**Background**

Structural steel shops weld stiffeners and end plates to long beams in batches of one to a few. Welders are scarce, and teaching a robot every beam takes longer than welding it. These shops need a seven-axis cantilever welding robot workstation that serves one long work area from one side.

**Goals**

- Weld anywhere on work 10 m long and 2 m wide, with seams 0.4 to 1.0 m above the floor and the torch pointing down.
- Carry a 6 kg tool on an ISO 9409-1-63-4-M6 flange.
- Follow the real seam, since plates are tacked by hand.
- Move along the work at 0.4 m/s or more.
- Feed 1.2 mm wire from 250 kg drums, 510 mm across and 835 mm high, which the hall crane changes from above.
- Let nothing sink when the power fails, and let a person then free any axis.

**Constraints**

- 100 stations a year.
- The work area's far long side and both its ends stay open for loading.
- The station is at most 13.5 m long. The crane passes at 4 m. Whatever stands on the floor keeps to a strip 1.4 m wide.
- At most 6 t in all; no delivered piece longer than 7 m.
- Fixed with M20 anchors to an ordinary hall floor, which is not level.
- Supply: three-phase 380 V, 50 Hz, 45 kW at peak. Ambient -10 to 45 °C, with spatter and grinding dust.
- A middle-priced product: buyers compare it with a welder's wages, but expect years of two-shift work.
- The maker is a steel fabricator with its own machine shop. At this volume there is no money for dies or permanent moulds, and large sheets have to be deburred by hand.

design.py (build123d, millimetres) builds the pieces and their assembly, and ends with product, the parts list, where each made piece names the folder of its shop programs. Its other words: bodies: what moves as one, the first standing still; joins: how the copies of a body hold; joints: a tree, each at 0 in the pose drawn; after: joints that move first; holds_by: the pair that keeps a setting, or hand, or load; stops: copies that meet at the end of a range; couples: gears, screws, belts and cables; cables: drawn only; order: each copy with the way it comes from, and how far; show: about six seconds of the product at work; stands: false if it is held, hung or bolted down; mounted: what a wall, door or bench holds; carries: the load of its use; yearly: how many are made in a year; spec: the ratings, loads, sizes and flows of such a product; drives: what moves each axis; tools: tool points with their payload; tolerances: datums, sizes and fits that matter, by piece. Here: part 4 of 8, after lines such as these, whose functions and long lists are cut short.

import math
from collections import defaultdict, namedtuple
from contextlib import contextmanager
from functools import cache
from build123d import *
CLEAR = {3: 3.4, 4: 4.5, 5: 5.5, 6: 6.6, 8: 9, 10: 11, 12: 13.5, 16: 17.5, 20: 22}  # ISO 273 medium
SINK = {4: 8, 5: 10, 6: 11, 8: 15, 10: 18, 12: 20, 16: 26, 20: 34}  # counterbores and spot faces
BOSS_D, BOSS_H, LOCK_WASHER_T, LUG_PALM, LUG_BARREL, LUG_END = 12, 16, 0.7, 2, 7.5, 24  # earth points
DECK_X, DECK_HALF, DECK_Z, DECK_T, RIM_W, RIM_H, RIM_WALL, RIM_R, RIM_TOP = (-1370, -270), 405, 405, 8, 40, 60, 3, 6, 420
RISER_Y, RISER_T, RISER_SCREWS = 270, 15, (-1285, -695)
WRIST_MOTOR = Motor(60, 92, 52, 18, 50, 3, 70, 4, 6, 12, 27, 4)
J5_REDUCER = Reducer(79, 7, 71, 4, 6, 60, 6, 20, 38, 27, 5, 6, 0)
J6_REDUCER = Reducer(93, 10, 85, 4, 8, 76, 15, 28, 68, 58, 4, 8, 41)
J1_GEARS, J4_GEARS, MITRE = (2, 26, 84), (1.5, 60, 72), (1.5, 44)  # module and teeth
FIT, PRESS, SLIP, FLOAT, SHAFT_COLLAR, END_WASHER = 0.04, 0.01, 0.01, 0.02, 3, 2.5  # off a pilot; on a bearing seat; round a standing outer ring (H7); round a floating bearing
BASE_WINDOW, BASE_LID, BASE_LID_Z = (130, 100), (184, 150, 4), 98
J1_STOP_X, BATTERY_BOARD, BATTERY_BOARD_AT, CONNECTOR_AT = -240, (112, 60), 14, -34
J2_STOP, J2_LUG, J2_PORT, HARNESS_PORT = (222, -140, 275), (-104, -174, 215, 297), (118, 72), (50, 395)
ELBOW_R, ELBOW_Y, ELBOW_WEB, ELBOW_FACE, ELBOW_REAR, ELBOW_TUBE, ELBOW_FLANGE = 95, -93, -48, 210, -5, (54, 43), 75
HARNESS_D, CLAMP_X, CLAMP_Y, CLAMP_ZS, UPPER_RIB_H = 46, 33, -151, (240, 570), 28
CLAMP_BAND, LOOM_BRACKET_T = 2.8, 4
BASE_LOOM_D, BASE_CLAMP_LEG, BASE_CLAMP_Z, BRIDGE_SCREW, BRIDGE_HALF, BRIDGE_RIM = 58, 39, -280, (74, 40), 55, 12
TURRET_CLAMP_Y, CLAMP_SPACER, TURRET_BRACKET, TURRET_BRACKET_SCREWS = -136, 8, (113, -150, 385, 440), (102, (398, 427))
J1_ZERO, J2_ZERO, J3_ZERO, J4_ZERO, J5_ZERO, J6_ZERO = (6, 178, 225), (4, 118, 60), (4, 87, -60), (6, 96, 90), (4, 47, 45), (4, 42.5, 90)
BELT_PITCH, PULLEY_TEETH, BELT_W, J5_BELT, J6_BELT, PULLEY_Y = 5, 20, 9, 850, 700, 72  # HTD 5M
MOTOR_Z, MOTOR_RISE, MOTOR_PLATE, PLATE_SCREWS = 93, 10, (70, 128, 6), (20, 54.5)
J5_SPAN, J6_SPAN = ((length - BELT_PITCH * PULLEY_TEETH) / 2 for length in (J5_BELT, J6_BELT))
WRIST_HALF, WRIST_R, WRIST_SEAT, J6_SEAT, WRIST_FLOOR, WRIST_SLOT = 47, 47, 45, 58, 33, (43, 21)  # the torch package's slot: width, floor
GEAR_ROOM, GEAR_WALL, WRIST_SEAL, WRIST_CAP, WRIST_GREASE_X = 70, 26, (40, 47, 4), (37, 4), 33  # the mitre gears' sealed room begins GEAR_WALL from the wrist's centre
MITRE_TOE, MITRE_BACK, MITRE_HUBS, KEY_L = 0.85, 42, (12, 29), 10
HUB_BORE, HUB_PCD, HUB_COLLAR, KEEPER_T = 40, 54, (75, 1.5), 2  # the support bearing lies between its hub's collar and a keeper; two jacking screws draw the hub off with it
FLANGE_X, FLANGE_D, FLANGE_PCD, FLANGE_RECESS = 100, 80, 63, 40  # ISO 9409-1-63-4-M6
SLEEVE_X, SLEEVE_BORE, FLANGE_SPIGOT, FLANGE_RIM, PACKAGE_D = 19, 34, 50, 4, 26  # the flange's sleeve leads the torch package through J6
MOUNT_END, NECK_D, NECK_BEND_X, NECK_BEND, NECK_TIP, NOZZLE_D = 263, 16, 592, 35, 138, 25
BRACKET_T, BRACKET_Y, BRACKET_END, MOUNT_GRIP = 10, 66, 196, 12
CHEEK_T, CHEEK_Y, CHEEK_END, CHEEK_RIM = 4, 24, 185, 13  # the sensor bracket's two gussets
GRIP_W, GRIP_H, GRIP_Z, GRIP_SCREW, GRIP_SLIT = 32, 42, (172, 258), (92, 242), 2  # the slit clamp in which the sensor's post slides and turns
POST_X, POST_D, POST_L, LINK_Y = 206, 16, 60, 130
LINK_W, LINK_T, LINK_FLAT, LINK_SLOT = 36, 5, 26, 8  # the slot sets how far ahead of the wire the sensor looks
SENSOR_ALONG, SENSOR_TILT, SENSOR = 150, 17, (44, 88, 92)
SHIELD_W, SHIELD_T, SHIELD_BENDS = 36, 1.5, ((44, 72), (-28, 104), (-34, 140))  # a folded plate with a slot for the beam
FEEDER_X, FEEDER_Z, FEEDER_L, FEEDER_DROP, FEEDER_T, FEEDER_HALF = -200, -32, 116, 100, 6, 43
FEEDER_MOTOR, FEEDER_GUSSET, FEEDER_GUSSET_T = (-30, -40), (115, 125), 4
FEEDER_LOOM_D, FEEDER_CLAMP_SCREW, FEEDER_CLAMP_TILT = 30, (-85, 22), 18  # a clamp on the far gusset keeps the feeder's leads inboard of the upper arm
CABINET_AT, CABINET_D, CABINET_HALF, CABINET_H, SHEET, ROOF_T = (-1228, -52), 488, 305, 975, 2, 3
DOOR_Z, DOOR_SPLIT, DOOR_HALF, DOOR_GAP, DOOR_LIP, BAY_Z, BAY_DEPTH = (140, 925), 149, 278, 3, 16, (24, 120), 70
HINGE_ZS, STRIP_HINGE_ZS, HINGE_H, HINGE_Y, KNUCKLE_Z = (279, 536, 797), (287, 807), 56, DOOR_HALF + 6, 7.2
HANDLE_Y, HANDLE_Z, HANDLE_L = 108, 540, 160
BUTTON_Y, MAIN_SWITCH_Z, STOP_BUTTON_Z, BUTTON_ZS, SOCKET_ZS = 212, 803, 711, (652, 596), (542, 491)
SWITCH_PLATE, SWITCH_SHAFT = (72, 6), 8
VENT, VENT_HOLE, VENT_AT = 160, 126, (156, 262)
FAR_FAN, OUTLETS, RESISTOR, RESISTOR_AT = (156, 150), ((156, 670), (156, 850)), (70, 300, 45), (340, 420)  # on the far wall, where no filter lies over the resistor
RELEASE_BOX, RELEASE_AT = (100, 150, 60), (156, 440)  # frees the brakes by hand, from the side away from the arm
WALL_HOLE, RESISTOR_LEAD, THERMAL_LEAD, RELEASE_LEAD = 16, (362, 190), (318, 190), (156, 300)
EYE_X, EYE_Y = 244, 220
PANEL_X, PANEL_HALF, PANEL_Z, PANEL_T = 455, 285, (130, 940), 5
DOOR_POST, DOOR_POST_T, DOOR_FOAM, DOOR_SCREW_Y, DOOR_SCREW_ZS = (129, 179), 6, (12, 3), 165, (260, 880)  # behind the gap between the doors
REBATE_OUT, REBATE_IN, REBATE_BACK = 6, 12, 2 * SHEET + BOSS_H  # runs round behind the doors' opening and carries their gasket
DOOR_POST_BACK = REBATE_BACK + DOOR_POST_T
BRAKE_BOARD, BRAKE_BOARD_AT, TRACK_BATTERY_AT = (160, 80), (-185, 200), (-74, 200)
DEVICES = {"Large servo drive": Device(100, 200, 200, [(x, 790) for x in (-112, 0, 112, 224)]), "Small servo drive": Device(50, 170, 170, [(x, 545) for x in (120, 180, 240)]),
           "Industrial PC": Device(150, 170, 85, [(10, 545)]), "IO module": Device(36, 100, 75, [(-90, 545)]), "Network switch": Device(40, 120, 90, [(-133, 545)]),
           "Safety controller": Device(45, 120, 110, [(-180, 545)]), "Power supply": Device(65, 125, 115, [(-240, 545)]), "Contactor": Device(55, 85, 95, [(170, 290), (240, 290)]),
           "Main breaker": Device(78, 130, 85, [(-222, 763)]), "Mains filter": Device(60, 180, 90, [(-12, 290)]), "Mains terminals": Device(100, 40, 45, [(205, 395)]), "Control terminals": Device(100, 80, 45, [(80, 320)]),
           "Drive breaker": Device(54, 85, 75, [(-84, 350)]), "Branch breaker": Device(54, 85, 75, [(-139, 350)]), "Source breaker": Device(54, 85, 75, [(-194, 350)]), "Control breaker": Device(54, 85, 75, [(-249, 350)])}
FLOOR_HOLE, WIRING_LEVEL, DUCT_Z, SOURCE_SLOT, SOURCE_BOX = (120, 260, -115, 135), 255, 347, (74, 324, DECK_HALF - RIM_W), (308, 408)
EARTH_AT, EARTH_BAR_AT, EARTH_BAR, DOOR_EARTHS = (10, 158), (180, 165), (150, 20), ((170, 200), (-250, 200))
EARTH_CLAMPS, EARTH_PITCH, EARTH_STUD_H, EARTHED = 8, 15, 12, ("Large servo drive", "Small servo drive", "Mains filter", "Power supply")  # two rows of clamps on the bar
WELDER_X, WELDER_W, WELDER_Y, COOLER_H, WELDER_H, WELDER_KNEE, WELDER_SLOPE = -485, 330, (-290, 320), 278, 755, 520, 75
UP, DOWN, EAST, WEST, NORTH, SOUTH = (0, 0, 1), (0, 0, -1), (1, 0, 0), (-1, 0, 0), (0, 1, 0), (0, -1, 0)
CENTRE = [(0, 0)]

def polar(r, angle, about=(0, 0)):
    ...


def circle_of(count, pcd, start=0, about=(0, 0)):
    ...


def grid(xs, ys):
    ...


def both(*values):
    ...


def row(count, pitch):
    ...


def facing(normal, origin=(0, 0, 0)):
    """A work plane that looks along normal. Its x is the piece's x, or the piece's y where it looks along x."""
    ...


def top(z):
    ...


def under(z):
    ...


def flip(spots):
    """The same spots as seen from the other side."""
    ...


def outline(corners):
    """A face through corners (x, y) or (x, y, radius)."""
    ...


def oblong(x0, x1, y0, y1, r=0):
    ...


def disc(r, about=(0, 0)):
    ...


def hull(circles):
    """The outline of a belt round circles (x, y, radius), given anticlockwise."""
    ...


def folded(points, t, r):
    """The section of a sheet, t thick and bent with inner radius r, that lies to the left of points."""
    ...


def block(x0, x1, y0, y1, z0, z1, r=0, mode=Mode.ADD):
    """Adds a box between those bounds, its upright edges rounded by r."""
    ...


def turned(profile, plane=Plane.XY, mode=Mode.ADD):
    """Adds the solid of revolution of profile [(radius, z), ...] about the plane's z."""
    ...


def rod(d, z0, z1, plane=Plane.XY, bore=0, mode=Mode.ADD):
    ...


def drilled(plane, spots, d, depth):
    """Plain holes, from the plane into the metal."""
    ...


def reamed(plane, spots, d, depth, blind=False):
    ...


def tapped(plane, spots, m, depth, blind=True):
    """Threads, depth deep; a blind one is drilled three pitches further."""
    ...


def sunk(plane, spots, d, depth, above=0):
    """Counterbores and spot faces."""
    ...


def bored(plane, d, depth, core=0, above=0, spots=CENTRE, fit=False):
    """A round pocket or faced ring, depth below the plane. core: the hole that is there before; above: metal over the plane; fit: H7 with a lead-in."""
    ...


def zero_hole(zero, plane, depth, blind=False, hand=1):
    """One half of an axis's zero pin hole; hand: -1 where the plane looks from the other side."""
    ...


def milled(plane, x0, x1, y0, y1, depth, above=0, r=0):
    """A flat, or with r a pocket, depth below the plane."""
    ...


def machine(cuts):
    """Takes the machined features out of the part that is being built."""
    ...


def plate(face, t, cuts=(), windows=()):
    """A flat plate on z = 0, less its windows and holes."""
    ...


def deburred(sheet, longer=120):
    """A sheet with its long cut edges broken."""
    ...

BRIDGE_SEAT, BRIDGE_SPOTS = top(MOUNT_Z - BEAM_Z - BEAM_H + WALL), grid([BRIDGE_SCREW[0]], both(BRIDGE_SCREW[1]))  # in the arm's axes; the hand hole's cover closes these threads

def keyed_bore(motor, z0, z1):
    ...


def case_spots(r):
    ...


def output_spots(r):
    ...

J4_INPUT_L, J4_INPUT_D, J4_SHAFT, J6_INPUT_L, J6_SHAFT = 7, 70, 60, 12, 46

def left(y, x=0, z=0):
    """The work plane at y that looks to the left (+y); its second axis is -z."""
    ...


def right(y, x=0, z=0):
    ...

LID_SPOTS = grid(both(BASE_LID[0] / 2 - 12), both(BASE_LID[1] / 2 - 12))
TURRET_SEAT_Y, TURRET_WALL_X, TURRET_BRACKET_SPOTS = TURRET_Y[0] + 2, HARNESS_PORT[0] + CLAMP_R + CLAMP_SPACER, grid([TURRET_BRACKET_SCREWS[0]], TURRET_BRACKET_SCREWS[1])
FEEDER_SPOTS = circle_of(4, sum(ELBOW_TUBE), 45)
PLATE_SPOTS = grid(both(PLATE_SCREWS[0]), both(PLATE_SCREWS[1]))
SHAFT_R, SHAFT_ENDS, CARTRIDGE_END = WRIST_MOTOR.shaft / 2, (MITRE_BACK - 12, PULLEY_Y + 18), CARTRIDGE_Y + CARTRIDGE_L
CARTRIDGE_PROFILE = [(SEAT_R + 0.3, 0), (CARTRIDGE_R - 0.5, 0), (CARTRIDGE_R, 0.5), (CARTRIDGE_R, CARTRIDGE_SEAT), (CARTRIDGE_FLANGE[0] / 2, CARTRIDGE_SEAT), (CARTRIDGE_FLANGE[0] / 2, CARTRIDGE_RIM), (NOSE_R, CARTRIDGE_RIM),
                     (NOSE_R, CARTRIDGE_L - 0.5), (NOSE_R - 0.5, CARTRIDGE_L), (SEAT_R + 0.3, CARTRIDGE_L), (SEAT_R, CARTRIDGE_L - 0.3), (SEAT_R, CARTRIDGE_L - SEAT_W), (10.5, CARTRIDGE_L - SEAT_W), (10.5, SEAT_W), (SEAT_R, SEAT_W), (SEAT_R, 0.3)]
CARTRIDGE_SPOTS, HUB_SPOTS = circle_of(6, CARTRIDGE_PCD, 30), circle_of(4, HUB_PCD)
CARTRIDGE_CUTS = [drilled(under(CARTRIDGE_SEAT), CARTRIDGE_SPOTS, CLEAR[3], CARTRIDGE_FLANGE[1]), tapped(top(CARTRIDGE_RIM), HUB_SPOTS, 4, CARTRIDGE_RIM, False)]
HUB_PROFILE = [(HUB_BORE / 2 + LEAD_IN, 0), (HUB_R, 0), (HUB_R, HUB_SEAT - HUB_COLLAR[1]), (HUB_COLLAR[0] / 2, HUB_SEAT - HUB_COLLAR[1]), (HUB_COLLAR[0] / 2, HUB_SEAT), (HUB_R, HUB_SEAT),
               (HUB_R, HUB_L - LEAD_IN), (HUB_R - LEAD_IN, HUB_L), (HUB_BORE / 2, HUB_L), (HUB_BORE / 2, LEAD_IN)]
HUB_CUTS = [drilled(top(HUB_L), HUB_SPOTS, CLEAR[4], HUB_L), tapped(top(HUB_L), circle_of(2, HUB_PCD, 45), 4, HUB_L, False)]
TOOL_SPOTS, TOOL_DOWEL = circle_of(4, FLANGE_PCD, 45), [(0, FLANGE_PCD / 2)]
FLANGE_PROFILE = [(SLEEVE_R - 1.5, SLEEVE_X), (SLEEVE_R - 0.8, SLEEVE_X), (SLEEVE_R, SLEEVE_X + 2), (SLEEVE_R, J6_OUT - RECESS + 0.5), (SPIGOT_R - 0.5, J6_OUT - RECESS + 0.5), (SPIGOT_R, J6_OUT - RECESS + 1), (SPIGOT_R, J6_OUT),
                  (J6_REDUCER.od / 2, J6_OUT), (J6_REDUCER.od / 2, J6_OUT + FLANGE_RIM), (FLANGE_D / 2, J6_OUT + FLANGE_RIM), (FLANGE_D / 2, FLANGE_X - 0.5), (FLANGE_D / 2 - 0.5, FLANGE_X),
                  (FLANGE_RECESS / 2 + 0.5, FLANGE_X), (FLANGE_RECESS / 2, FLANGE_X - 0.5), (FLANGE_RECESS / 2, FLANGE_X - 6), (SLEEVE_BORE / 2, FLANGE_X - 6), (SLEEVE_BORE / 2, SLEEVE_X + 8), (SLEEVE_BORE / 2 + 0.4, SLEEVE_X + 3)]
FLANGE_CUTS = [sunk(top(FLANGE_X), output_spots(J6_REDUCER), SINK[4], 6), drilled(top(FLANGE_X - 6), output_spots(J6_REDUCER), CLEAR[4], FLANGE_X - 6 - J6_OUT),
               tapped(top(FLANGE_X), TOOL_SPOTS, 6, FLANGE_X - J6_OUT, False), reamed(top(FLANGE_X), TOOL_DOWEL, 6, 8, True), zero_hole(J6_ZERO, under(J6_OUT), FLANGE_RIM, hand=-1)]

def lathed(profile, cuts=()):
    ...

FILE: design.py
@cache
def make_bevel_cartridge():
    return lathed(CARTRIDGE_PROFILE, CARTRIDGE_CUTS)


@cache
def make_support_hub():
    return lathed(HUB_PROFILE, HUB_CUTS)


@cache
def make_bearing_keeper():
    return plate(disc(HUB_COLLAR[0] / 2), KEEPER_T, [drilled(top(KEEPER_T), HUB_SPOTS, CLEAR[4], KEEPER_T)], [disc(HUB_BORE / 2)])


@cache
def make_tool_flange():
    return lathed(FLANGE_PROFILE, FLANGE_CUTS)


@cache
def make_pulley_spacer():
    return lathed([(SHAFT_R + 0.1, 0), (7.5, 0), (7.5, PULLEY_Y - CARTRIDGE_END), (SHAFT_R + 0.1, PULLEY_Y - CARTRIDGE_END)])


def wrist_outline():
    return hull([(0, 0, WRIST_R), (J6_SEAT - 3, 3 - WRIST_R, 3), (J6_SEAT - 3, WRIST_R - 3, 3)])


WRIST_FRONT = facing(EAST, (J6_SEAT, 0, 0))
WRIST_LEFT = [bored(left(WRIST_HALF), GEAR_ROOM, WRIST_HALF - GEAR_WALL, fit=True), tapped(left(WRIST_HALF), CARTRIDGE_SPOTS, 3, 9),
              bored(left(GEAR_WALL), WRIST_CAP[0], GEAR_WALL + WRIST_FLOOR, fit=True)]  # the way to J5's screws, which an end cap closes
WRIST_RIGHT = [bored(right(-WRIST_HALF), J5_REDUCER.out_d + FIT, WRIST_HALF - WRIST_SEAT, fit=True), drilled(right(-WRIST_SEAT), output_spots(J5_REDUCER), CLEAR[5], WRIST_SEAT - WRIST_FLOOR), zero_hole(J5_ZERO, right(-WRIST_HALF), 8, True)]
WRIST_AHEAD = [bored(WRIST_FRONT, J6_REDUCER.pilot, J6_REDUCER.back + 1, fit=True), bored(WRIST_FRONT.offset(-J6_REDUCER.back - 1), GEAR_ROOM, J6_SEAT - J6_REDUCER.back - 1 - GEAR_WALL),
               bored(facing(EAST, (GEAR_WALL, 0, 0)), *WRIST_SEAL[1:], fit=True), bored(facing(EAST, (GEAR_WALL - WRIST_SEAL[2], 0, 0)), WRIST_SEAL[0] + 2, 2), tapped(WRIST_FRONT, case_spots(J6_REDUCER), 4, 12)]
WRIST_BEHIND = milled(facing(WEST, (-WRIST_R, 0, 0)), -WRIST_SLOT[0] / 2, WRIST_SLOT[0] / 2, -WRIST_R - 16, WRIST_R + 16, WRIST_R + WRIST_SLOT[1], r=11)
WRIST_GREASE = [tapped(plane, [(WRIST_GREASE_X, 0)], 8, WRIST_R - GEAR_ROOM / 2 + 1, False) for plane in (top(WRIST_R), under(-WRIST_R))]
WRIST_CUTS = [*WRIST_LEFT, *WRIST_RIGHT, *WRIST_AHEAD, WRIST_BEHIND, *WRIST_GREASE]


@cache
def make_wrist_body():
    with BuildPart() as body:
        extrude(Plane.XZ * wrist_outline(), WRIST_HALF, both=True)
        machine(WRIST_CUTS)
    return body.part


MOTOR_PLATE_CUTS = [tapped(top(MOTOR_PLATE[2]), circle_of(4, WRIST_MOTOR.pcd, 45, (0, MOTOR_RISE)), 4, MOTOR_PLATE[2], False)]


@cache
def make_wrist_motor_plate():  # the slots tension the belt
    w, h, t = MOTOR_PLATE
    return plate(oblong(-w / 2, w / 2, -h / 2, h / 2, 5), t, MOTOR_PLATE_CUTS, [disc(WRIST_MOTOR.pilot / 2 + 0.2, (0, MOTOR_RISE))] + [hull([(x - 2.5, y, 2.75), (x + 2.5, y, 2.75)]) for x, y in PLATE_SPOTS])


PULLEY_OD = BELT_PITCH * PULLEY_TEETH / math.pi - 1.14
PULLEY_CUTS = [tapped(left(11, 0, 3.5), CENTRE, 4, 6, False)]  # a key drives; the set screw only holds the pulley on


@cache
def make_timing_pulley():
    with BuildPart() as pulley:
        turned([(SHAFT_R, 0), (11, 0), (11, 7), (18, 7), (18, 8), (PULLEY_OD / 2, 8), (PULLEY_OD / 2, 18), (18, 18), (18, 19), (SHAFT_R, 19)])
        with BuildSketch(Plane.XY.offset(8)):
            with PolarLocations(PULLEY_OD / 2 - 0.6, PULLEY_TEETH):
                Circle(1.55)
        extrude(amount=10, mode=Mode.SUBTRACT)
        keyed_bore(WRIST_MOTOR, 0, 19)
        machine(PULLEY_CUTS)
    return pulley.part


def belt(span):
    return plate(hull([(x, 0, PULLEY_OD / 2 + 1.8) for x in (0, span)]), BELT_W, windows=[hull([(x, 0, PULLEY_OD / 2) for x in (0, span)])])


@cache
def make_j5_belt():
    return belt(J5_SPAN)


@cache
def make_j6_belt():
    return belt(J6_SPAN)


def mitre_cuts(hub):
    return [tapped(left(hub, 0, MITRE_BACK - 3.5), CENTRE, 4, 7, False)]


def mitre_gear(start, hub, bore, seat, seat_z):
    """Apex at the origin, 45 degree pitch cone about z. seat: the keyed part of its bore, from seat_z back."""
    module, teeth = MITRE
    r, s, toe = module * teeth / 2, math.sqrt(0.5), MITRE_TOE
    flank = [(r * (r + s * h) / (r - s * h), math.degrees((math.pi * module / 4 - 0.08 - h * lean) / (r + s * h))) for h, lean in ((-1.25 * module, 0.28), (0, 0), (1.1 * module, 0.45))]
    section = outline([polar(radius, start + 360 * k / teeth + way * half) for k in range(teeth) for way in (-1, 1) for radius, half in flank[::-way]])
    with BuildPart() as gear:
        loft([Pos(0, 0, z) * section.scale(z / r) for z in (GEAR_WALL, r + 2)], ruled=True)
        turned([(0, toe * (r + s * 1.5 * module)), (toe * (r - s * 1.5 * module), toe * (r + s * 1.5 * module)), (toe * (r + s * module), toe * (r - s * module)), (r + s * module, r - s * module), (r - 2, r + 2), (0, r + 2)], mode=Mode.INTERSECT)
        rod(2 * hub, r + 2, MITRE_BACK)
        rod(bore, 0, MITRE_BACK, mode=Mode.SUBTRACT)
        keyed_bore(WRIST_MOTOR._replace(shaft=seat), seat_z, MITRE_BACK)
        machine(mitre_cuts(hub))
    return gear.part


@cache
def make_driving_mitre_gear():
    return mitre_gear(0, MITRE_HUBS[0], WRIST_MOTOR.shaft, WRIST_MOTOR.shaft, 0)


@cache
def make_hollow_mitre_gear():
    return mitre_gear(180 / MITRE[1], MITRE_HUBS[1], J6_REDUCER.bore, J6_SHAFT, J6_SEAT - J6_REDUCER.back - J6_INPUT_L)


BASE_CLAMP_SEAT = facing(WEST, (BASE_LOOM_D / 2 + CLAMP_BAND, 0, BASE_CLAMP_Z))
BRIDGE_CUTS = [tapped(BASE_CLAMP_SEAT, [(BASE_CLAMP_LEG, 0)], 6, LOOM_BRACKET_T, False), drilled(BRIDGE_SEAT.offset(LOOM_BRACKET_T), BRIDGE_SPOTS, CLEAR[6], LOOM_BRACKET_T)]
TURRET_CLAMP_SEAT = Plane((TURRET_WALL_X, TURRET_CLAMP_Y, HARNESS_PORT[1]), x_dir=UP, z_dir=WEST)
TURRET_BRACKET_CUTS = [tapped(TURRET_CLAMP_SEAT, [(CLAMP_X, 0)], 6, LOOM_BRACKET_T, False), drilled(right(TURRET_SEAT_Y - LOOM_BRACKET_T), TURRET_BRACKET_SPOTS, CLEAR[6], LOOM_BRACKET_T)]

@cache
def make_loom_bridge():
    wall, seat, toe, t = BASE_CLAMP_SEAT.origin.X, BRIDGE_SEAT.origin.Z, BRIDGE_SCREW[0] + BRIDGE_RIM, LOOM_BRACKET_T
    with BuildPart() as bridge:
        extrude(Plane.XZ * folded([(wall, BASE_CLAMP_Z + BRIDGE_RIM), (wall, seat), (toe, seat)], t, t), BRIDGE_HALF, both=True)
        machine(BRIDGE_CUTS)
    return bridge.part


@cache
def make_loom_bracket():
    toe, tip, z0, z1 = TURRET_BRACKET
    with BuildPart() as bracket:
        extrude(Plane.XY.offset(z0) * folded([(toe, TURRET_SEAT_Y), (TURRET_WALL_X, TURRET_SEAT_Y), (TURRET_WALL_X, tip)], LOOM_BRACKET_T, LOOM_BRACKET_T), z1 - z0, dir=UP)
        machine(TURRET_BRACKET_CUTS)
    return bracket.part


BOARD_SPOTS, BATTERY_SPOTS, CONNECTOR_SPOTS = grid(both(BATTERY_BOARD[0] / 2 - 5), both(BATTERY_BOARD[1] / 2 - 5)), grid(both(28), [0]), grid(both(55), [0])
LID_CUTS = [drilled(top(BASE_LID[2]), LID_SPOTS, CLEAR[6], BASE_LID[2]), drilled(top(BASE_LID[2]), [(0, 14)], 8, BASE_LID[2]), 
            tapped(top(BASE_LID[2]), BATTERY_SPOTS + [(x, CONNECTOR_AT) for x, _ in CONNECTOR_SPOTS], 4, BASE_LID[2], False), tapped(top(BASE_LID[2]), [(x, y + BATTERY_BOARD_AT) for x, y in BOARD_SPOTS], 3, BASE_LID[2], False)]


@cache
def make_base_lid():
    return plate(oblong(-BASE_LID[0] / 2, BASE_LID[0] / 2, -BASE_LID[1] / 2, BASE_LID[1] / 2, 8), BASE_LID[2], LID_CUTS)


@cache
def make_battery_box():
    with BuildPart() as box:
        block(-35, 35, -12, 12, 0, 3, 4)
        block(-22, 22, -26, 26, 0, 32, 5)
        machine([drilled(top(3), BATTERY_SPOTS, CLEAR[4], 3)])
    return box.part


@cache
def make_harness_connector():
    with BuildPart() as connector:
        block(-61, 61, -8, 8, 0, 4, 3)
        block(-48, 48, -13, 13, 0, 30, 3)
        machine([drilled(top(4), CONNECTOR_SPOTS, CLEAR[4], 4)])
    return connector.part


@cache
def make_battery_board():
    return plate(oblong(-BATTERY_BOARD[0] / 2, BATTERY_BOARD[0] / 2, -BATTERY_BOARD[1] / 2, BATTERY_BOARD[1] / 2), 1.6, [drilled(top(1.6), BOARD_SPOTS, 3.2, 1.6)])


@cache
def make_standoff():
    with BuildPart() as post:
        with BuildSketch():
            RegularPolygon(2.75, 6, major_radius=False)
        extrude(amount=10)
        rod(3, -3, 0)
        rod(3, 3, 10, mode=Mode.SUBTRACT)
    return post.part


# ================================================================ feeder, torch and seam sensor: z along the tool's axis, y toward the sensor
FEEDER_FEET = grid(both(45), both(32))
FEEDER_CUTS = [tapped(under(-FEEDER_DROP), FEEDER_FEET, 6, 8, False)]
FEEDER_SHELF = FEEDER_Z - FEEDER_DROP - FEEDER_T
FEEDER_GUSSET_CUTS = [tapped(top(FEEDER_GUSSET_T), [FEEDER_CLAMP_SCREW], 6, FEEDER_GUSSET_T, False)]


@cache
def make_feeder_bracket():  # x along the forearm's axis
    face, end, half = facing(EAST, (ELBOW_REAR, 0, 0)), FEEDER_X - FEEDER_L / 2 - 4, FEEDER_HALF
    with BuildPart() as bracket:
        extrude(Plane.XZ * folded([(end, FEEDER_SHELF), (ELBOW_REAR, FEEDER_SHELF), (ELBOW_REAR, 0)], FEEDER_T, FEEDER_T), half, both=True)
        extrude(face * outline([(-half, 0), (half, 0), (half, ELBOW_TUBE[0], 20), (-half, ELBOW_TUBE[0], 20)]), FEEDER_T, dir=WEST)
        fillet(bracket.edges().filter_by(Axis.Z).group_by(Axis.X)[0], 15)
        machine([drilled(face, CENTRE, 70, FEEDER_T), drilled(face, FEEDER_SPOTS, CLEAR[5], FEEDER_T), drilled(facing(DOWN, (FEEDER_X, 0, FEEDER_SHELF)), FEEDER_FEET, CLEAR[6], FEEDER_T)])
    return bracket.part


@cache
def make_feeder_gusset():  # its origin is the bracket's outer corner
    length, height = FEEDER_GUSSET
    shape = outline([(0, 0, 2 * FEEDER_T), (0, height), (-14, height, 4), (-48, 55, 60), (-length, 22, 4), (-length, 0)])
    return plate(shape, FEEDER_GUSSET_T, FEEDER_GUSSET_CUTS, [hull([(-58, 27, 9), (-42, 30, 12)])])


@cache
def make_bracket_grommet():
    return lathed([(31, -2), (37, -2), (37, 0), (35, 0), (35, FEEDER_T), (37, FEEDER_T), (37, FEEDER_T + 2), (31, FEEDER_T + 2)])


@cache
def make_feeder_plate():  # the wire runs along x: four rolls, their pressure arms and knob, the inlet and the torch's socket
    half = FEEDER_L / 2
    with BuildPart() as feeder:
        block(-half, half, -40, 40, -FEEDER_DROP, 8 - FEEDER_DROP, 10)
        extrude(right(0) * outline([(-half, 8 - FEEDER_DROP), (half, 8 - FEEDER_DROP), (half, 30, 12), (-half, 30, 25)]), 22, dir=NORTH)
        for x, z in grid(both(22), both(15)):
            turned([(0, 0), (15, 0), (15, 12), (7, 12), (7, 18, 2), (0, 18)], right(0, x, 1.05 * z))
        extrude(right(0) * hull([(-40, -38, 6), (40, -38, 6)]), 14, dir=SOUTH)
        turned([(0, 28), (6, 28), (6, 38), (13, 42, 2), (13, 72, 5), (0, 72)], facing(UP, (half - 24, 11, 0)))
        turned([(0, half - 8), (22, half - 8), (22, half + 10, 3), (16, half + 12), (16, half + 28, 2), (0, half + 28)], facing(EAST))
        turned([(0, half - 8), (10, half - 8), (10, half + 12), (7, half + 14), (7, half + 22), (0, half + 22)], facing(WEST))
        machine(FEEDER_CUTS)
    return feeder.part


@cache
def make_feeder_motor():  # a disc motor on its gearbox, with the encoder's cap and the terminal box
    axis = left(0, *FEEDER_MOTOR)
    with BuildPart() as motor:
        extrude(axis.offset(22) * hull([(0, 0, 46), (32, -30, 28)]), 34, dir=NORTH)
        fillet(motor.faces().sort_by(Axis.Y)[-1].edges(), 6)
        turned([(0, 56), (40, 56), (40, 64), (66, 70, 4), (66, 82), (64, 83), (66, 84), (66, 96, 5), (52, 100), (50, 112, 6), (31, 115), (30, 128, 5), (0, 128)], axis)
        for x, y in circle_of(4, 128, 45):
            rod(16, 72, 94, axis.shift_origin(axis.from_local_coords((x, y, 0))))
        extrude(axis.offset(68) * oblong(-22, 22, 55, 84, 4), 26, dir=NORTH)
        with BuildPart():
            extrude(axis.offset(62) * oblong(-60, 48, 78, 104, 6), 46, dir=NORTH)
            fillet(faces().sort_by(Axis.Y)[-1].edges(), 4)
        machine([sunk(axis.offset(94), circle_of(4, 132, 45), 7, 3)])
    return motor.part


BRACKET_TOP = FLANGE_X + BRACKET_T
GRIP_SPOTS, GRIP_SIDE = grid(both(8), [GRIP_Z[0] + 12]), facing(EAST, (GRIP_W / 2, 0, 0))
GRIP_JAW = (GRIP_W - GRIP_SLIT) / 2
GRIP_CUTS = [drilled(GRIP_SIDE, [GRIP_SCREW], CLEAR[6], GRIP_JAW), tapped(GRIP_SIDE.offset(GRIP_JAW - GRIP_W), [GRIP_SCREW], 6, GRIP_JAW, False)]
GRIP_FOOT_CUTS = [tapped(right(BRACKET_Y), GRIP_SPOTS, 5, 12), reamed(right(BRACKET_Y), [(0, POST_X)], POST_D, GRIP_H)]
POST_R = (POST_D - FLOAT) / 2
POST_PROFILE = [(0, -POST_L), (POST_R - 1, -POST_L), (POST_R, 1 - POST_L), (POST_R, -0.3), (POST_R - 0.3, 0), (0, 0)]
POST_CUTS = [tapped(top(0), CENTRE, 6, 14)]
LINK_FRAME = Pos(0, LINK_Y + LINK_T, POST_X + LINK_FLAT) * Rot(SENSOR_TILT, 0, 0)  # at the link's bend, z along its long leg
SENSOR_FRAME = LINK_FRAME * Pos(0, SENSOR[1] / 2, SENSOR_ALONG)
SENSOR_SPOTS = grid([0], both(25))
BRACKET_CUTS = [drilled(under(FLANGE_X), CENTRE, FLANGE_RECESS + 0.5, BRACKET_T), drilled(under(FLANGE_X), TOOL_SPOTS, CLEAR[6], BRACKET_T), reamed(under(FLANGE_X), flip(TOOL_DOWEL), 6.02, BRACKET_T),
                drilled(left(BRACKET_Y), flip(GRIP_SPOTS), CLEAR[5], BRACKET_T), drilled(left(BRACKET_Y), [(0, -150)], 16, BRACKET_T)]
SENSOR_CUTS = [tapped(right(-SENSOR[1] / 2), SENSOR_SPOTS, 5, 9, False)]


@cache
def make_sensor_bracket():
    with BuildPart() as bracket:
        extrude(Plane.YZ * folded([(-FLANGE_D / 2, FLANGE_X), (BRACKET_Y, FLANGE_X), (BRACKET_Y, BRACKET_END)], BRACKET_T, 15), FLANGE_D / 2, both=True)
        fillet(bracket.edges().filter_by(Axis.Z).group_by(Axis.Y)[0], 25)
        machine(BRACKET_CUTS)
    return bracket.part


@cache
def make_sensor_gusset():  # the tool's y and z as x and y
    toe, rim = CHEEK_Y, CHEEK_RIM
    window = hull([(toe + rim + 3, FLANGE_X + rim + 10, 7), (toe + rim + 3, CHEEK_END - 2 * rim, 4)])
    return plate(outline([(toe, FLANGE_X, 3), (BRACKET_Y, FLANGE_X, BRACKET_T + 15), (BRACKET_Y, CHEEK_END), (toe + 6, CHEEK_END, 10)]), CHEEK_T, windows=[window])


def grip_outline():
    (z0, z1), y = GRIP_Z, BRACKET_Y + GRIP_H
    return Plane.YZ * outline([(BRACKET_Y, z0, 3), (y - 18, z0, 8), (y, z0 + 18, 8), (y, z1, 14), (BRACKET_Y, z1, 14)])


@cache
def make_sensor_clamp():
    with BuildPart() as clamp:
        extrude(grip_outline(), GRIP_W / 2, both=True)
        block(-GRIP_SLIT / 2, GRIP_SLIT / 2, BRACKET_Y, BRACKET_Y + GRIP_H, POST_X, GRIP_Z[1], mode=Mode.SUBTRACT)
        machine(GRIP_CUTS + GRIP_FOOT_CUTS)
    return clamp.part


@cache
def make_sensor_post():
    return lathed(POST_PROFILE, POST_CUTS)


@cache
def make_sensor_link():
    tip, back = (LINK_FRAME * Pos(0, 0, SENSOR_ALONG + SENSOR[2] / 2)).position, LINK_Y + LINK_T
    with BuildPart() as link:
        extrude(Plane.YZ * folded([(back, POST_X - LINK_FLAT + 4), (back, POST_X + LINK_FLAT), (tip.Y, tip.Z)], LINK_T, 2 * LINK_T), LINK_W / 2, both=True)
        fillet(link.edges().filter_by(lambda edge: abs(edge.length - LINK_T) < 0.01), 10)
        with BuildSketch(left(back, 0, POST_X)):
            SlotCenterToCenter(2 * LINK_SLOT, CLEAR[6], rotation=90)
        extrude(amount=-LINK_T, mode=Mode.SUBTRACT)
        machine([drilled(Plane(LINK_FRAME * left(0, 0, SENSOR_ALONG).location), SENSOR_SPOTS, CLEAR[5], LINK_T)])
    return link.part


@cache
def make_star_knob():  # DIN 6336
    with BuildPart() as knob:
        turned([(0, -16), (2.5, -16), (3, -15.5), (3, 0), (7, 0), (7, 10), (16, 11), (16, 21, 3), (0, 21)])
        with BuildSketch(Plane.XY.offset(10)):
            with PolarLocations(18, 7):
                Circle(5)
        extrude(amount=11, mode=Mode.SUBTRACT)
    return knob.part


@cache
def make_seam_sensor():
    w, h, l = SENSOR
    with BuildPart() as sensor:
        block(-w / 2, w / 2, -h / 2, h / 2, -l / 2, l / 2, 3)
        chamfer(sensor.edges().group_by(Axis.Z)[0] + sensor.edges().group_by(Axis.Z)[-1], 1.5)
        rod(14, -l / 2 - 14, -l / 2, facing(UP, (0, 8, 0)))  # plug
        machine([*SENSOR_CUTS, sunk(top(l / 2), [(0, -8), (0, 24)], 20, 2)])
    return sensor.part


@cache
def make_spatter_shield():
    (foot, _), (crest, _), _ = SHIELD_BENDS
    with BuildPart() as shield:
        extrude(Plane.YZ * folded([*SHIELD_BENDS[::-1], (foot, SENSOR[2] / 2 - 25)], SHIELD_T, 2 * SHIELD_T), SHIELD_W / 2, both=True)
        block(-9, 9, crest + 8, foot - 10, 0, SHIELD_BENDS[-1][1], 4, Mode.SUBTRACT)
    return shield.part


@cache
def make_torch_mount():  # holds the collision switch
    with BuildPart() as mount:
        turned([(SLEEVE_BORE / 2, FLANGE_X - 5), (FLANGE_RECESS / 2 - FIT, FLANGE_X - 5), (FLANGE_RECESS / 2 - FIT, BRACKET_TOP), (FLANGE_D / 2 - 1, BRACKET_TOP), (FLANGE_D / 2 - 1, BRACKET_TOP + MOUNT_GRIP), (33, BRACKET_TOP + MOUNT_GRIP),
                (33, 185, 3), (27, 190), (27, 225), (22, 230), (22, MOUNT_END, 4), (NECK_D / 2, MOUNT_END), (NECK_D / 2, 230), (PACKAGE_D / 2 + 1, 230), (PACKAGE_D / 2 + 1, 150), (SLEEVE_BORE / 2, 130)])
        machine([sunk(top(BRACKET_TOP + MOUNT_GRIP), TOOL_SPOTS, SINK[6], 0, MOUNT_END), drilled(under(BRACKET_TOP), TOOL_SPOTS, CLEAR[6], MOUNT_GRIP), drilled(under(BRACKET_TOP), flip(TOOL_DOWEL), 6.02, 8)])
    return mount.part


NOZZLE_FRAME = Pos(0, 0, NECK_BEND_X) * Rot(NECK_BEND, 0, 0)


@cache
def make_torch_neck():
    with BuildPart() as neck:
        with BuildLine() as path:
            FilletPolyline((0, 0, 232), (0, 0, NECK_BEND_X), (NOZZLE_FRAME * Pos(0, 0, 40)).position, radius=70)
        with BuildSketch(Plane.XY.offset(232)):
            Circle(NECK_D / 2)
            Circle(2.5, mode=Mode.SUBTRACT)
        sweep(path=path.line)
    return neck.part


@cache
def make_gas_nozzle():  # with the contact tip and the wire's end
    r = NOZZLE_D / 2
    with BuildPart() as nozzle:
        turned([(NECK_D / 2, 30), (r, 30), (r, NECK_TIP - 38), (9.5, NECK_TIP - 14), (8, NECK_TIP - 14), (10, NECK_TIP - 45), (4, NECK_TIP - 45), (3, NECK_TIP - 15), (0.6, NECK_TIP - 15), (0.6, NECK_TIP), (0, NECK_TIP), (0, 40), (NECK_D / 2, 40)])
    return nozzle.part


# ================================================================ control cabinet and power source
CABINET_FEET = grid((110, CABINET_D - 70), both(CABINET_HALF - 45))
WELDER_FEET = grid(both(WELDER_W / 2 - 70), (WELDER_Y[0] - 14, WELDER_Y[1] + 14))
DECK_SPOTS = grid(RISER_SCREWS, both(RISER_Y))
DECK_CUTS = [drilled(top(DECK_T), DECK_SPOTS, CLEAR[8] + 1, DECK_T), tapped(top(DECK_T), [(CABINET_AT[0] + x, CABINET_AT[1] + y) for x, y in CABINET_FEET] + [(WELDER_X + x, y) for x, y in WELDER_FEET], 8, DECK_T, False)]
INSIDE = CABINET_HALF - SHEET
FRONT = facing(WEST)  # its first axis is -y, its second z
BAY_SOCKETS = grid((-225, -175, -125, -75, 40, 230), [sum(BAY_Z) / 2])
BRAKE_BOARD_SPOTS = grid(both(BRAKE_BOARD[0] / 2 - 5), [BRAKE_BOARD[1] / 2 - 5, 5 - BRAKE_BOARD[1] / 2]) + grid([0], both(BRAKE_BOARD[1] / 2 - 5))
PANEL = facing(WEST, (PANEL_X, 0, 0))
EARTH_BAR_SPOTS, DOOR_SCREW_SPOTS = grid(both(EARTH_BAR[0] / 2 - 7), [0]), grid([-DOOR_SCREW_Y], DOOR_SCREW_ZS)


def device_spots(device):
    return grid([0], both(device.h / 2 + 9))


def earth_stud(device):
    return device.w / 2 - 7, -device.h / 2 - 9


PANEL_CUTS = [tapped(PANEL, [(x + u, y + v) for device in DEVICES.values() for x, y in device.spots for u, v in device_spots(device)], 5, PANEL_T, False),
              tapped(PANEL, [(BRAKE_BOARD_AT[0] + x, BRAKE_BOARD_AT[1] + y) for x, y in BRAKE_BOARD_SPOTS], 3, PANEL_T, False), tapped(PANEL, [(EARTH_BAR_AT[0] + x, EARTH_BAR_AT[1]) for x, _ in EARTH_BAR_SPOTS], 5, PANEL_T, False),
              tapped(PANEL, [(TRACK_BATTERY_AT[0], TRACK_BATTERY_AT[1] + x) for x, _ in BATTERY_SPOTS], 4, PANEL_T, False)]
RESISTOR_SPOTS, RELEASE_SPOTS = (grid([0], both(size[1] / 2 + 9)) for size in (RESISTOR, RELEASE_BOX))
WALL_LEADS = RESISTOR_LEAD, THERMAL_LEAD, RELEASE_LEAD


@cache
def make_deck_plate():
    hole = Pos(*CABINET_AT) * oblong(*FLOOR_HOLE, 25)
    notch = oblong(WELDER_X - SOURCE_SLOT[0], WELDER_X + SOURCE_SLOT[0], SOURCE_SLOT[1], DECK_HALF, 10)
    return plate(oblong(DECK_X[0] + RIM_W, DECK_X[1] - RIM_W, RIM_W - DECK_HALF, DECK_HALF - RIM_W, 4), DECK_T, DECK_CUTS, [hole, notch])


@cache
def make_cabinet_shell():
    with BuildPart() as shell:
        extrude(folded([(0, -CABINET_HALF), (CABINET_D, -CABINET_HALF), (CABINET_D, CABINET_HALF), (0, CABINET_HALF)], SHEET, SHEET), CABINET_H - ROOF_T, dir=UP)
        for y, spot in ((-CABINET_HALF, VENT_AT), *((CABINET_HALF, spot) for spot in (FAR_FAN, *OUTLETS))):
            extrude(right(y, *spot) * oblong(-VENT_HOLE / 2, VENT_HOLE / 2, -VENT_HOLE / 2, VENT_HOLE / 2, 2), 2 * SHEET, both=True, mode=Mode.SUBTRACT)
        machine([drilled(left(CABINET_HALF), flip(WALL_LEADS), WALL_HOLE, SHEET)])
    return deburred(shell.part, VENT_HOLE)


def cabinet_plan(inset):
    return outline([(0, inset - CABINET_HALF), (CABINET_D - inset, inset - CABINET_HALF, 2 * SHEET - inset), (CABINET_D - inset, CABINET_HALF - inset, 2 * SHEET - inset), (0, CABINET_HALF - inset)])


@cache
def make_cabinet_floor():
    return plate(cabinet_plan(SHEET), ROOF_T, [drilled(top(ROOF_T), CABINET_FEET, CLEAR[8] + 1, ROOF_T)], [oblong(*FLOOR_HOLE, 25)])


@cache
def make_cabinet_roof():
    return deburred(plate(cabinet_plan(0), ROOF_T, [drilled(top(ROOF_T), grid([EYE_X], both(EYE_Y)), CLEAR[12], ROOF_T)]))


@cache
def make_cabinet_front():
    windows = [oblong(-DOOR_HALF, DOOR_HALF, *DOOR_Z, 2), oblong(8 - DOOR_HALF, DOOR_HALF - 8, *BAY_Z, 4)]
    return deburred(plate(oblong(-INSIDE, INSIDE, ROOF_T, CABINET_H - ROOF_T), SHEET, windows=windows))


def pan(x0, x1, y0, y1, depth, cuts, windows=()):
    """Its face on z = 0, a lip folded back at each edge. The corners are welded shut and dressed; drawn open"""
    inset = 2 * SHEET
    with BuildPart() as part:
        extrude(Plane.XZ.offset(-y0 - inset) * folded([(x1, -depth), (x1, 0), (x0, 0), (x0, -depth)], SHEET, SHEET), y1 - y0 - 2 * inset, dir=NORTH)
        extrude(Plane.YZ.offset(x0 + inset) * folded([(y1, -depth), (y1, 0), (y0, 0), (y0, -depth)], SHEET, SHEET), x1 - x0 - 2 * inset, dir=EAST)
        for window in windows:
            extrude(window, SHEET, dir=DOWN, mode=Mode.SUBTRACT)
        machine(cuts)
    return deburred(part.part, 100)


def door(u0, u1, cuts):
    return pan(u0, u1, DOOR_Z[0] + DOOR_GAP, DOOR_Z[1] - DOOR_GAP, DOOR_LIP, cuts)


@cache
def make_door_rebate():  # seen from inside the cabinet
    half, low, high = DOOR_HALF - REBATE_IN, DOOR_Z[0] + REBATE_IN, DOOR_Z[1] - REBATE_IN
    return pan(-DOOR_HALF - REBATE_OUT, DOOR_HALF + REBATE_OUT, DOOR_Z[0] - REBATE_OUT, DOOR_Z[1] + REBATE_OUT, REBATE_BACK - SHEET, [drilled(top(0), grid([DOOR_SCREW_Y], DOOR_SCREW_ZS), CLEAR[6] + 0.9, SHEET)],
               [oblong(-half, DOOR_POST[0], low, high, 4), oblong(DOOR_POST[1], half, low, high, 4)])


@cache
def make_cabinet_door():
    return door(DOOR_GAP / 2 - DOOR_SPLIT, DOOR_HALF - DOOR_GAP, [drilled(top(0), [(-HANDLE_Y, HANDLE_Z + 50)], 22.3, SHEET)])


@cache
def make_button_door():
    return door(DOOR_GAP - DOOR_HALF, -DOOR_GAP / 2 - DOOR_SPLIT, [drilled(top(0), grid([-BUTTON_Y], (MAIN_SWITCH_Z, STOP_BUTTON_Z, *BUTTON_ZS, *SOCKET_ZS)), 22.3, SHEET)])


@cache
def make_door_post():
    return deburred(plate(oblong(-DOOR_POST[1], -DOOR_POST[0], BAY_Z[1] + 10, CABINET_H - ROOF_T), DOOR_POST_T, [drilled(top(DOOR_POST_T), DOOR_SCREW_SPOTS, CLEAR[6] + 0.9, DOOR_POST_T)]))


@cache
def make_door_foam():  # the doors' lips press it from 3 to 2 mm all round
    (w, t), out = DOOR_FOAM, REBATE_OUT - 2 * SHEET
    half, low, high = DOOR_HALF + out, DOOR_Z[0] - out, DOOR_Z[1] + out
    return plate(oblong(-half, half, low, high), t, windows=[oblong(u0, u1, low + w, high - w) for u0, u1 in ((w - half, -DOOR_SPLIT - w / 2 - 1), (w / 2 + 1 - DOOR_SPLIT, half - w))])


@cache
def make_weld_boss():
    return lathed([(3, 0), (BOSS_D / 2, 0), (BOSS_D / 2, BOSS_H), (3, BOSS_H)])


@cache
def make_earth_bar():
    half, height = EARTH_BAR[0] / 2, EARTH_BAR[1]
    with BuildPart() as bar:
        block(-half, half, -8, 8, 0, 3, 2)
        block(15 - half, half - 15, -EARTH_PITCH, EARTH_PITCH, 3, height)
        machine([drilled(top(3), EARTH_BAR_SPOTS, CLEAR[5], 3)])
    return bar.part


@cache
def make_socket_panel():
    with BuildPart() as panel:
        extrude(Plane.XZ * folded([(BAY_DEPTH + SHEET, ROOF_T), (BAY_DEPTH + SHEET, BAY_Z[1] + 10), (SHEET, BAY_Z[1] + 10)], SHEET, SHEET), INSIDE, both=True)
        machine([drilled(facing(WEST, (BAY_DEPTH, 0, 0)), BAY_SOCKETS, 22.3, SHEET)])
    return panel.part


@cache
def make_mounting_plate():
    back = CABINET_D - SHEET
    with BuildPart() as panel:
        extrude(Plane.XY.offset(PANEL_Z[0]) * folded([(back, PANEL_HALF), (PANEL_X, PANEL_HALF), (PANEL_X, -PANEL_HALF), (back, -PANEL_HALF)], PANEL_T, PANEL_T), PANEL_Z[1] - PANEL_Z[0], dir=UP)
        machine(PANEL_CUTS)
    return deburred(panel.part)


def device_case(name):
    device = DEVICES[name]
    w, h = device.w / 2, device.h / 2
    with BuildPart() as case:
        block(-w, w, -h - 17, h + 17, 0, 3, 3)
        block(-w, w, -h, h, 3, device.d, 3)
        for y in (-0.6 * h, 0.1 * h):  # plugs
            block(-0.3 * w - 4, 0.3 * w + 4, y - 0.22 * h, y + 0.22 * h, device.d, device.d + 12, 1)
        if name in EARTHED:
            rod(9, 3, EARTH_STUD_H, facing(UP, (*earth_stud(device), 0)))
        machine([drilled(top(3), device_spots(device), CLEAR[5], 3)])
    return case.part


@cache
def make_large_servo_drive():
    return device_case("Large servo drive")


@cache
def make_small_servo_drive():
    return device_case("Small servo drive")


@cache
def make_braking_resistor():
    w, h, d = RESISTOR[0] / 2, RESISTOR[1] / 2, RESISTOR[2]
    with BuildPart() as resistor:
        block(-w, w, -h - 17, h + 17, 0, 3, 3)
        block(-w, w, -h, h, 3, d, 3)
        for y in row(14, 20):  # slots in its guard
            block(10 - w, w - 10, y - 3, y + 3, d - 2, d, 2, Mode.SUBTRACT)
        machine([drilled(top(3), RESISTOR_SPOTS, CLEAR[6], 3)])
    return resistor.part


@cache
def make_brake_release_box():
    w, h, d = RELEASE_BOX[0] / 2, RELEASE_BOX[1] / 2, RELEASE_BOX[2]
    with BuildPart() as box:
        block(-20, 20, -h - 17, h + 17, 0, 3, 3)
        block(-w, w, -h, h, 3, d, 6)
        for y, knob, height in ((-48, 22, 10), (0, 36, 16), (48, 28, 12)):  # key switch, axis selector, hold-to-run button
            rod(knob, d, d + height, facing(UP, (0, y, 0)))
        machine([drilled(top(3), RELEASE_SPOTS, CLEAR[6], 3)])
    return box.part


@cache
def make_wall_grommet():
    r = WALL_HOLE / 2
    return lathed([(r - 3.5, -SHEET - 2), (r, -SHEET - 2), (r + 1, -SHEET), (r, -SHEET), (r, 0), (r + 2, 0), (r + 2, 2), (r - 3.5, 2)])


@cache
def make_safety_controller():
    return device_case("Safety controller")


@cache
def make_io_module():
    return device_case("IO module")


@cache
def make_mains_terminals():
    return device_case("Mains terminals")


@cache
def make_control_terminals():
    return device_case("Control terminals")


@cache
def make_branch_breaker():
    return device_case("Branch breaker")


@cache
def make_industrial_pc():
    return device_case("Industrial PC")


@cache
def make_network_switch():
    return device_case("Network switch")


@cache
def make_power_supply():
    return device_case("Power supply")


@cache
def make_contactor():
    return device_case("Contactor")


@cache
def make_main_breaker():  # its shaft reaches the knob on the door
    device = DEVICES["Main breaker"]
    x, y, half = -BUTTON_Y - device.spots[0][0], MAIN_SWITCH_Z - device.spots[0][1], SWITCH_SHAFT / 2
    with BuildPart() as breaker:
        add(device_case("Main breaker"))
        block(x - 15, x + 15, y - 15, y + 15, device.d, device.d + 30, 3)
        block(x - half, x + half, y - half, y + half, device.d, PANEL_X - 4)
    return breaker.part


@cache
def make_drive_breaker():
    return device_case("Drive breaker")


@cache
def make_source_breaker():
    return device_case("Source breaker")


@cache
def make_control_breaker():
    return device_case("Control breaker")


@cache
def make_mains_filter():
    return device_case("Mains filter")


@cache
def make_brake_board():
    return plate(oblong(-BRAKE_BOARD[0] / 2, BRAKE_BOARD[0] / 2, -BRAKE_BOARD[1] / 2, BRAKE_BOARD[1] / 2), 1.6, [drilled(top(1.6), BRAKE_BOARD_SPOTS, 3.2, 1.6)])


def panel_part(head):
    """A part for a 22 mm panel hole: its barrel, and head, a profile above the panel."""
    with BuildPart() as part:
        turned([(0, -14), (11, -14), (11, 0), *head])
    return part.part


@cache
def make_stop_button():
    return panel_part([(14.75, 0), (14.75, 11), (9, 11), (9, 17), (16, 17), (16, 28, 6), (0, 31)])


@cache
def make_main_switch_knob():
    t, half = SWITCH_PLATE[1], SWITCH_SHAFT / 2 + 0.2
    with BuildPart() as knob:
        add(panel_part([(11, t), (26, t), (26, t + 10, 3), (0, t + 10)]))
        block(-7, 7, -28, 28, t + 10, t + 30, 5)
        block(-half, half, -half, half, -14, -2, mode=Mode.SUBTRACT)
    return knob.part


@cache
def make_green_button():
    return panel_part([(14.75, 0), (14.75, 11, 2), (11.5, 11), (11.25, 16, 2), (0, 16)])


@cache
def make_service_socket():
    return panel_part([(13, 0), (13, 6, 2), (0, 6)])


@cache
def make_bay_socket():
    return panel_part([(17, 0), (17, 6), (14, 6), (14, 42), (11, 42), (11, 25), (0, 25)])


@cache
def make_main_switch_plate():
    half = SWITCH_PLATE[0] / 2
    return plate(oblong(-half, half, -half, half, 5), SWITCH_PLATE[1], windows=[disc(11.1)])


@cache
def make_contact_block():  # with its fixing ring
    with BuildPart() as part:
        rod(29, 0, 14)
        block(-15, 15, -20, 20, 14, 45, 2)
        rod(22, 0, 13, mode=Mode.SUBTRACT)
    return part.part


@cache
def make_stop_contact_block():
    with BuildPart() as part:
        add(make_contact_block())
        block(-15, 15, -22, 22, 20, 45, 2)
    return part.part


@cache
def make_earth_lug():
    with BuildPart() as lug:
        extrude(hull([(0, 0, 6), (14, 0, 3)]), LUG_PALM, dir=UP)
        rod(6.4, 0, LUG_PALM, mode=Mode.SUBTRACT)
        block(LUG_END - 11, LUG_END, -LUG_BARREL / 2, LUG_BARREL / 2, 0, LUG_BARREL, 1)
    return lug.part


@cache
def make_lock_washer():
    return lathed([(3.2, 0), (5.5, 0), (5.5, LOCK_WASHER_T), (3.2, LOCK_WASHER_T)])


def deck_grommet(x0, x1, y0, y1, r, height, wall):
    """Lines a hole through the deck and height of sheet above it; wall: its width at the two sides."""
    with BuildPart() as grommet:
        block(x0, x1, y0, y1, -DECK_T, height, r)
        for z in (-DECK_T - 3, height):
            block(x0 - 1.5, x1 + 1.5, y0 - 1.5, y1 + 1.5, z, z + 3, r + 1.5)
        block(x0 + wall, x1 - wall, y0 + 4, y1 - 4, -DECK_T - 3, height + 3, 6, Mode.SUBTRACT)
    return grommet.part

@cache
def make_entry_grommet():  # its lips close round the cables and grip them; drawn held open
    return deck_grommet(*FLOOR_HOLE, 25, ROOF_T, 58)


@cache
def make_source_grommet():
    with BuildPart() as grommet:
        add(deck_grommet(-SOURCE_SLOT[0], *SOURCE_SLOT, 10, 0, 4))
        split(bisect_by=Plane.XZ.offset(-SOURCE_SLOT[2]))  # flat against the deck's rim
    return grommet.part


@cache
def make_panel_nut():
    with BuildPart() as nut:
        with BuildSketch():
            RegularPolygon(13.5, 6, major_radius=False)
            Circle(11, mode=Mode.SUBTRACT)
        extrude(amount=5)
    return nut.part


@cache
def make_lock_body():
    with BuildPart() as lock:
        block(-13, 13, 30 - HANDLE_L, 30, 0, 10, 6)
        rod(22, -DOOR_POST_BACK, 0)
        rod(12.1, -DOOR_POST_BACK, 10, mode=Mode.SUBTRACT)
    return lock.part


HANDLE_CUTS = [tapped(under(-DOOR_POST_BACK - 3), CENTRE, 6, 13, False)]


@cache
def make_door_handle():
    with BuildPart() as handle:
        block(-9, 9, -84, 18, 10.1, 19, 5)
        rod(12, -DOOR_POST_BACK - 0.1, 11)
        block(-4, 4, -4, 4, -DOOR_POST_BACK - 3, -DOOR_POST_BACK)
        machine(HANDLE_CUTS)
    return handle.part


@cache
def make_door_tongue():  # reaches 18 mm behind the post; its ramps draw the door onto the gasket
    tip = HANDLE_Y - DOOR_POST[0] - 18
    with BuildPart() as tongue:
        add(plate(oblong(tip, 12, -11, 11, 4), 4, windows=[oblong(-4.05, 4.05, -4.05, 4.05)]))
        for edge in both(11):
            extrude(Plane.YZ.offset(tip) * outline([(edge, 1.5), (edge, 4), (0.3 * edge, 4)]), -tip - 10, dir=EAST, mode=Mode.SUBTRACT)
    return tongue.part


def hinge_leaf(knuckles, bore, width):
    with BuildPart() as leaf:
        block(7.5, width, -HINGE_H / 2, HINGE_H / 2, 0, 6, 2)
        for y0, y1 in knuckles:
            rod(14, y0, y1, left(0, 0, KNUCKLE_Z))
            block(0, 8, y0, y1, 1, 6)
        rod(bore, -HINGE_H / 2, HINGE_H / 2, left(0, 0, KNUCKLE_Z), mode=Mode.SUBTRACT)
    return leaf.part


@cache
def make_frame_leaf():
    return hinge_leaf([(-HINGE_H / 2, -14), (14, HINGE_H / 2)], 6, 19)


@cache
def make_door_leaf():
    return hinge_leaf([(-13.9, 13.9)], 6.1, 28)


@cache
def make_hinge_pin():
    return lathed([(0, -HINGE_H / 2), (2.5, -HINGE_H / 2), (3, 1 - HINGE_H / 2), (3, HINGE_H / 2), (5, HINGE_H / 2), (5, HINGE_H / 2 + 2), (0, HINGE_H / 2 + 2)])


def filter_vent(depth):
    half = VENT_HOLE / 2 - 0.3
    with BuildPart() as vent:
        block(-VENT / 2, VENT / 2, -VENT / 2, VENT / 2, 0, 10, 6)
        block(-half, half, -half, half, -depth, 0, 3)
        for x in both(half):  # barbs
            extrude(Plane.XZ * outline([(x, -SHEET), (x * 1.015, -SHEET), (x, -SHEET - 6), (x * 0.9, -SHEET - 6)]), 15, both=True)
        block(-half + 3, half - 3, -half + 3, half - 3, -depth, -4, 3, Mode.SUBTRACT)
        for y in row(9, 13):  # louvres
            block(-half + 6, half - 6, y - 3.5, y + 3.5, -4, 10, mode=Mode.SUBTRACT)
        if depth > 30:
            rod(44, -depth, -20)
            for turn in (0, 90):
                extrude(Rot(0, 0, turn) * Pos(0, 0, -depth) * oblong(-half, half, -4, 4), 4, dir=UP)
    return vent.part


@cache
def make_filter_fan():
    return filter_vent(62)


@cache
def make_outlet_filter():
    return filter_vent(20)


@cache
def make_water_cooler():
    w, (y0, y1) = WELDER_W / 2, WELDER_Y
    with BuildPart() as cooler:
        block(-w, w, y0, y1, 0, COOLER_H, 6)
        for x, y in WELDER_FEET:
            block(x - 18, x + 18, y - 16, y + 16, 0, 4, 4)
        for z in range(40, 240, 22):
            block(-w + 70, 10, y0, y0 + 4, z, z + 10, mode=Mode.SUBTRACT)
        block(35, 85, y0 - 6, y0, 90, 220)  # level glass
        machine([drilled(top(4), WELDER_FEET, CLEAR[8] + 1, 4)])
    return cooler.part


@cache
def make_power_source():
    w, (y0, y1) = WELDER_W / 2, WELDER_Y
    with BuildPart() as source:
        extrude(Plane.YZ * outline([(y0, COOLER_H), (y1, COOLER_H), (y1, WELDER_H - 3, 15), (y0 + WELDER_SLOPE, WELDER_H - 3, 15), (y0, WELDER_KNEE, 30)]), w, both=True)
        for z in range(COOLER_H + 95, WELDER_KNEE - 10, 18):
            block(-w + 45, w - 45, y0, y0 + 5, z, z + 9, mode=Mode.SUBTRACT)
        for x in (-85, 0, 85):  # weld and control sockets
            rod(40, 0, 14, right(y0, x, COOLER_H + 45), 18)
        block(-80, 80, y1, SOURCE_SLOT[2], *SOURCE_BOX, 4)  # mains, gas, control and hose package plug in here
        panel = Plane((0, y0, WELDER_KNEE), x_dir=EAST, z_dir=(0, WELDER_KNEE - WELDER_H + 3, WELDER_SLOPE))
        extrude(panel * oblong(-95, 95, 135, 205, 4), -3, mode=Mode.SUBTRACT)
        for x in both(55):
            rod(32, 0, 16, panel.shift_origin(panel.from_local_coords((x, 75, 0))))
    return source.part


@cache
def make_source_lid():
    return plate(oblong(45 - WELDER_W / 2, WELDER_W / 2 - 45, WELDER_Y[0] + WELDER_SLOPE + 15, WELDER_Y[1] - 20, 8), 3)


@cache
def make_source_guard():
    y0 = WELDER_Y[0]
    knee = y0 + WELDER_SLOPE * 15 / (WELDER_H - 3 - WELDER_KNEE)
    with BuildPart() as guard:
        extrude(Plane.YZ * outline([(knee, WELDER_KNEE + 15), (y0 + WELDER_SLOPE, WELDER_H - 3), (y0 + 220, WELDER_H - 3), (y0 + 220, WELDER_H + 14, 8), (y0 + WELDER_SLOPE - 18, WELDER_H + 14, 20), (knee - 24, WELDER_KNEE + 15, 5)]), 22, both=True)
    return guard.part


@cache
def make_cooler_guard():
    with BuildPart() as guard:
        block(-22, 22, -18, 0, 8, COOLER_H - 4, 5)
    return guard.part


# ================================================================ where each copy goes, what holds it, and in which order
PIECES, PLACES, BODIES, JOINS, ORDER = {}, defaultdict(list), defaultdict(list, track=[]), [], []
BENCH = [ORDER]
WORLD = Location()
WHITE, GREY, DARK, BLACK = "#dcdcda paint", "#b4b3b5 paint", "#4a4a50 paint", "#101012 paint"
S355, S235, DC01, IRON, A356, A6061 = "structural steel S355", "mild steel S235", "steel DC01", "ductile iron", "aluminium A356", "aluminium 6061-T6"


def made(material, finish, *names):
    for name in names:
        PIECES[name] = {"folder": name.lower().replace(" ", "_"), "material": material, "finish": finish}


def bought(name, what, material, finish, grams, holes=None, **more):
    PIECES[name] = {"bought": what, "material": material, "finish": finish, "grams": grams, **({"threads": holes} if holes else {}), **more}


def way(frame, direction):
    return [round(v, 6) for v in (frame * Pos(direction)).position - frame.position]


def at(frame, x=0, y=0, z=0):
    return [round(v, 4) for v in (frame * Pos(x, y, z)).position]


def copies(piece, body, *places):
    """Registers copies of a piece on a body, and gives their names."""
    names = [f"{piece}-{len(PLACES[piece]) + k + 1}" for k in range(len(places))]
    PLACES[piece] += places
    BODIES[body] += names
    return names


def put(names, direction=None, travel=0, **more):
    BENCH[-1].append({"put": list(names), **({"from": list(direction), "travel": travel} if direction else {}), **more})
    return names


def fit(piece, body, place, direction=None, travel=300, to=(), by="weld"):
    """One copy, put in from direction and joined to the copies in to."""
    name = put(copies(piece, body, place), direction, travel)[0]
    JOINS.extend([name, other, by] for other in to)
    return name


@contextmanager
def aside(name, direction=None, travel=0, **more):
    """What is put in here is built on the bench, and then goes in as one."""
    BENCH.append([])
    yield
    steps = BENCH.pop()
    BENCH[-1].append({"group": name, "steps": steps})
    put(["@" + name], direction, travel, **more)
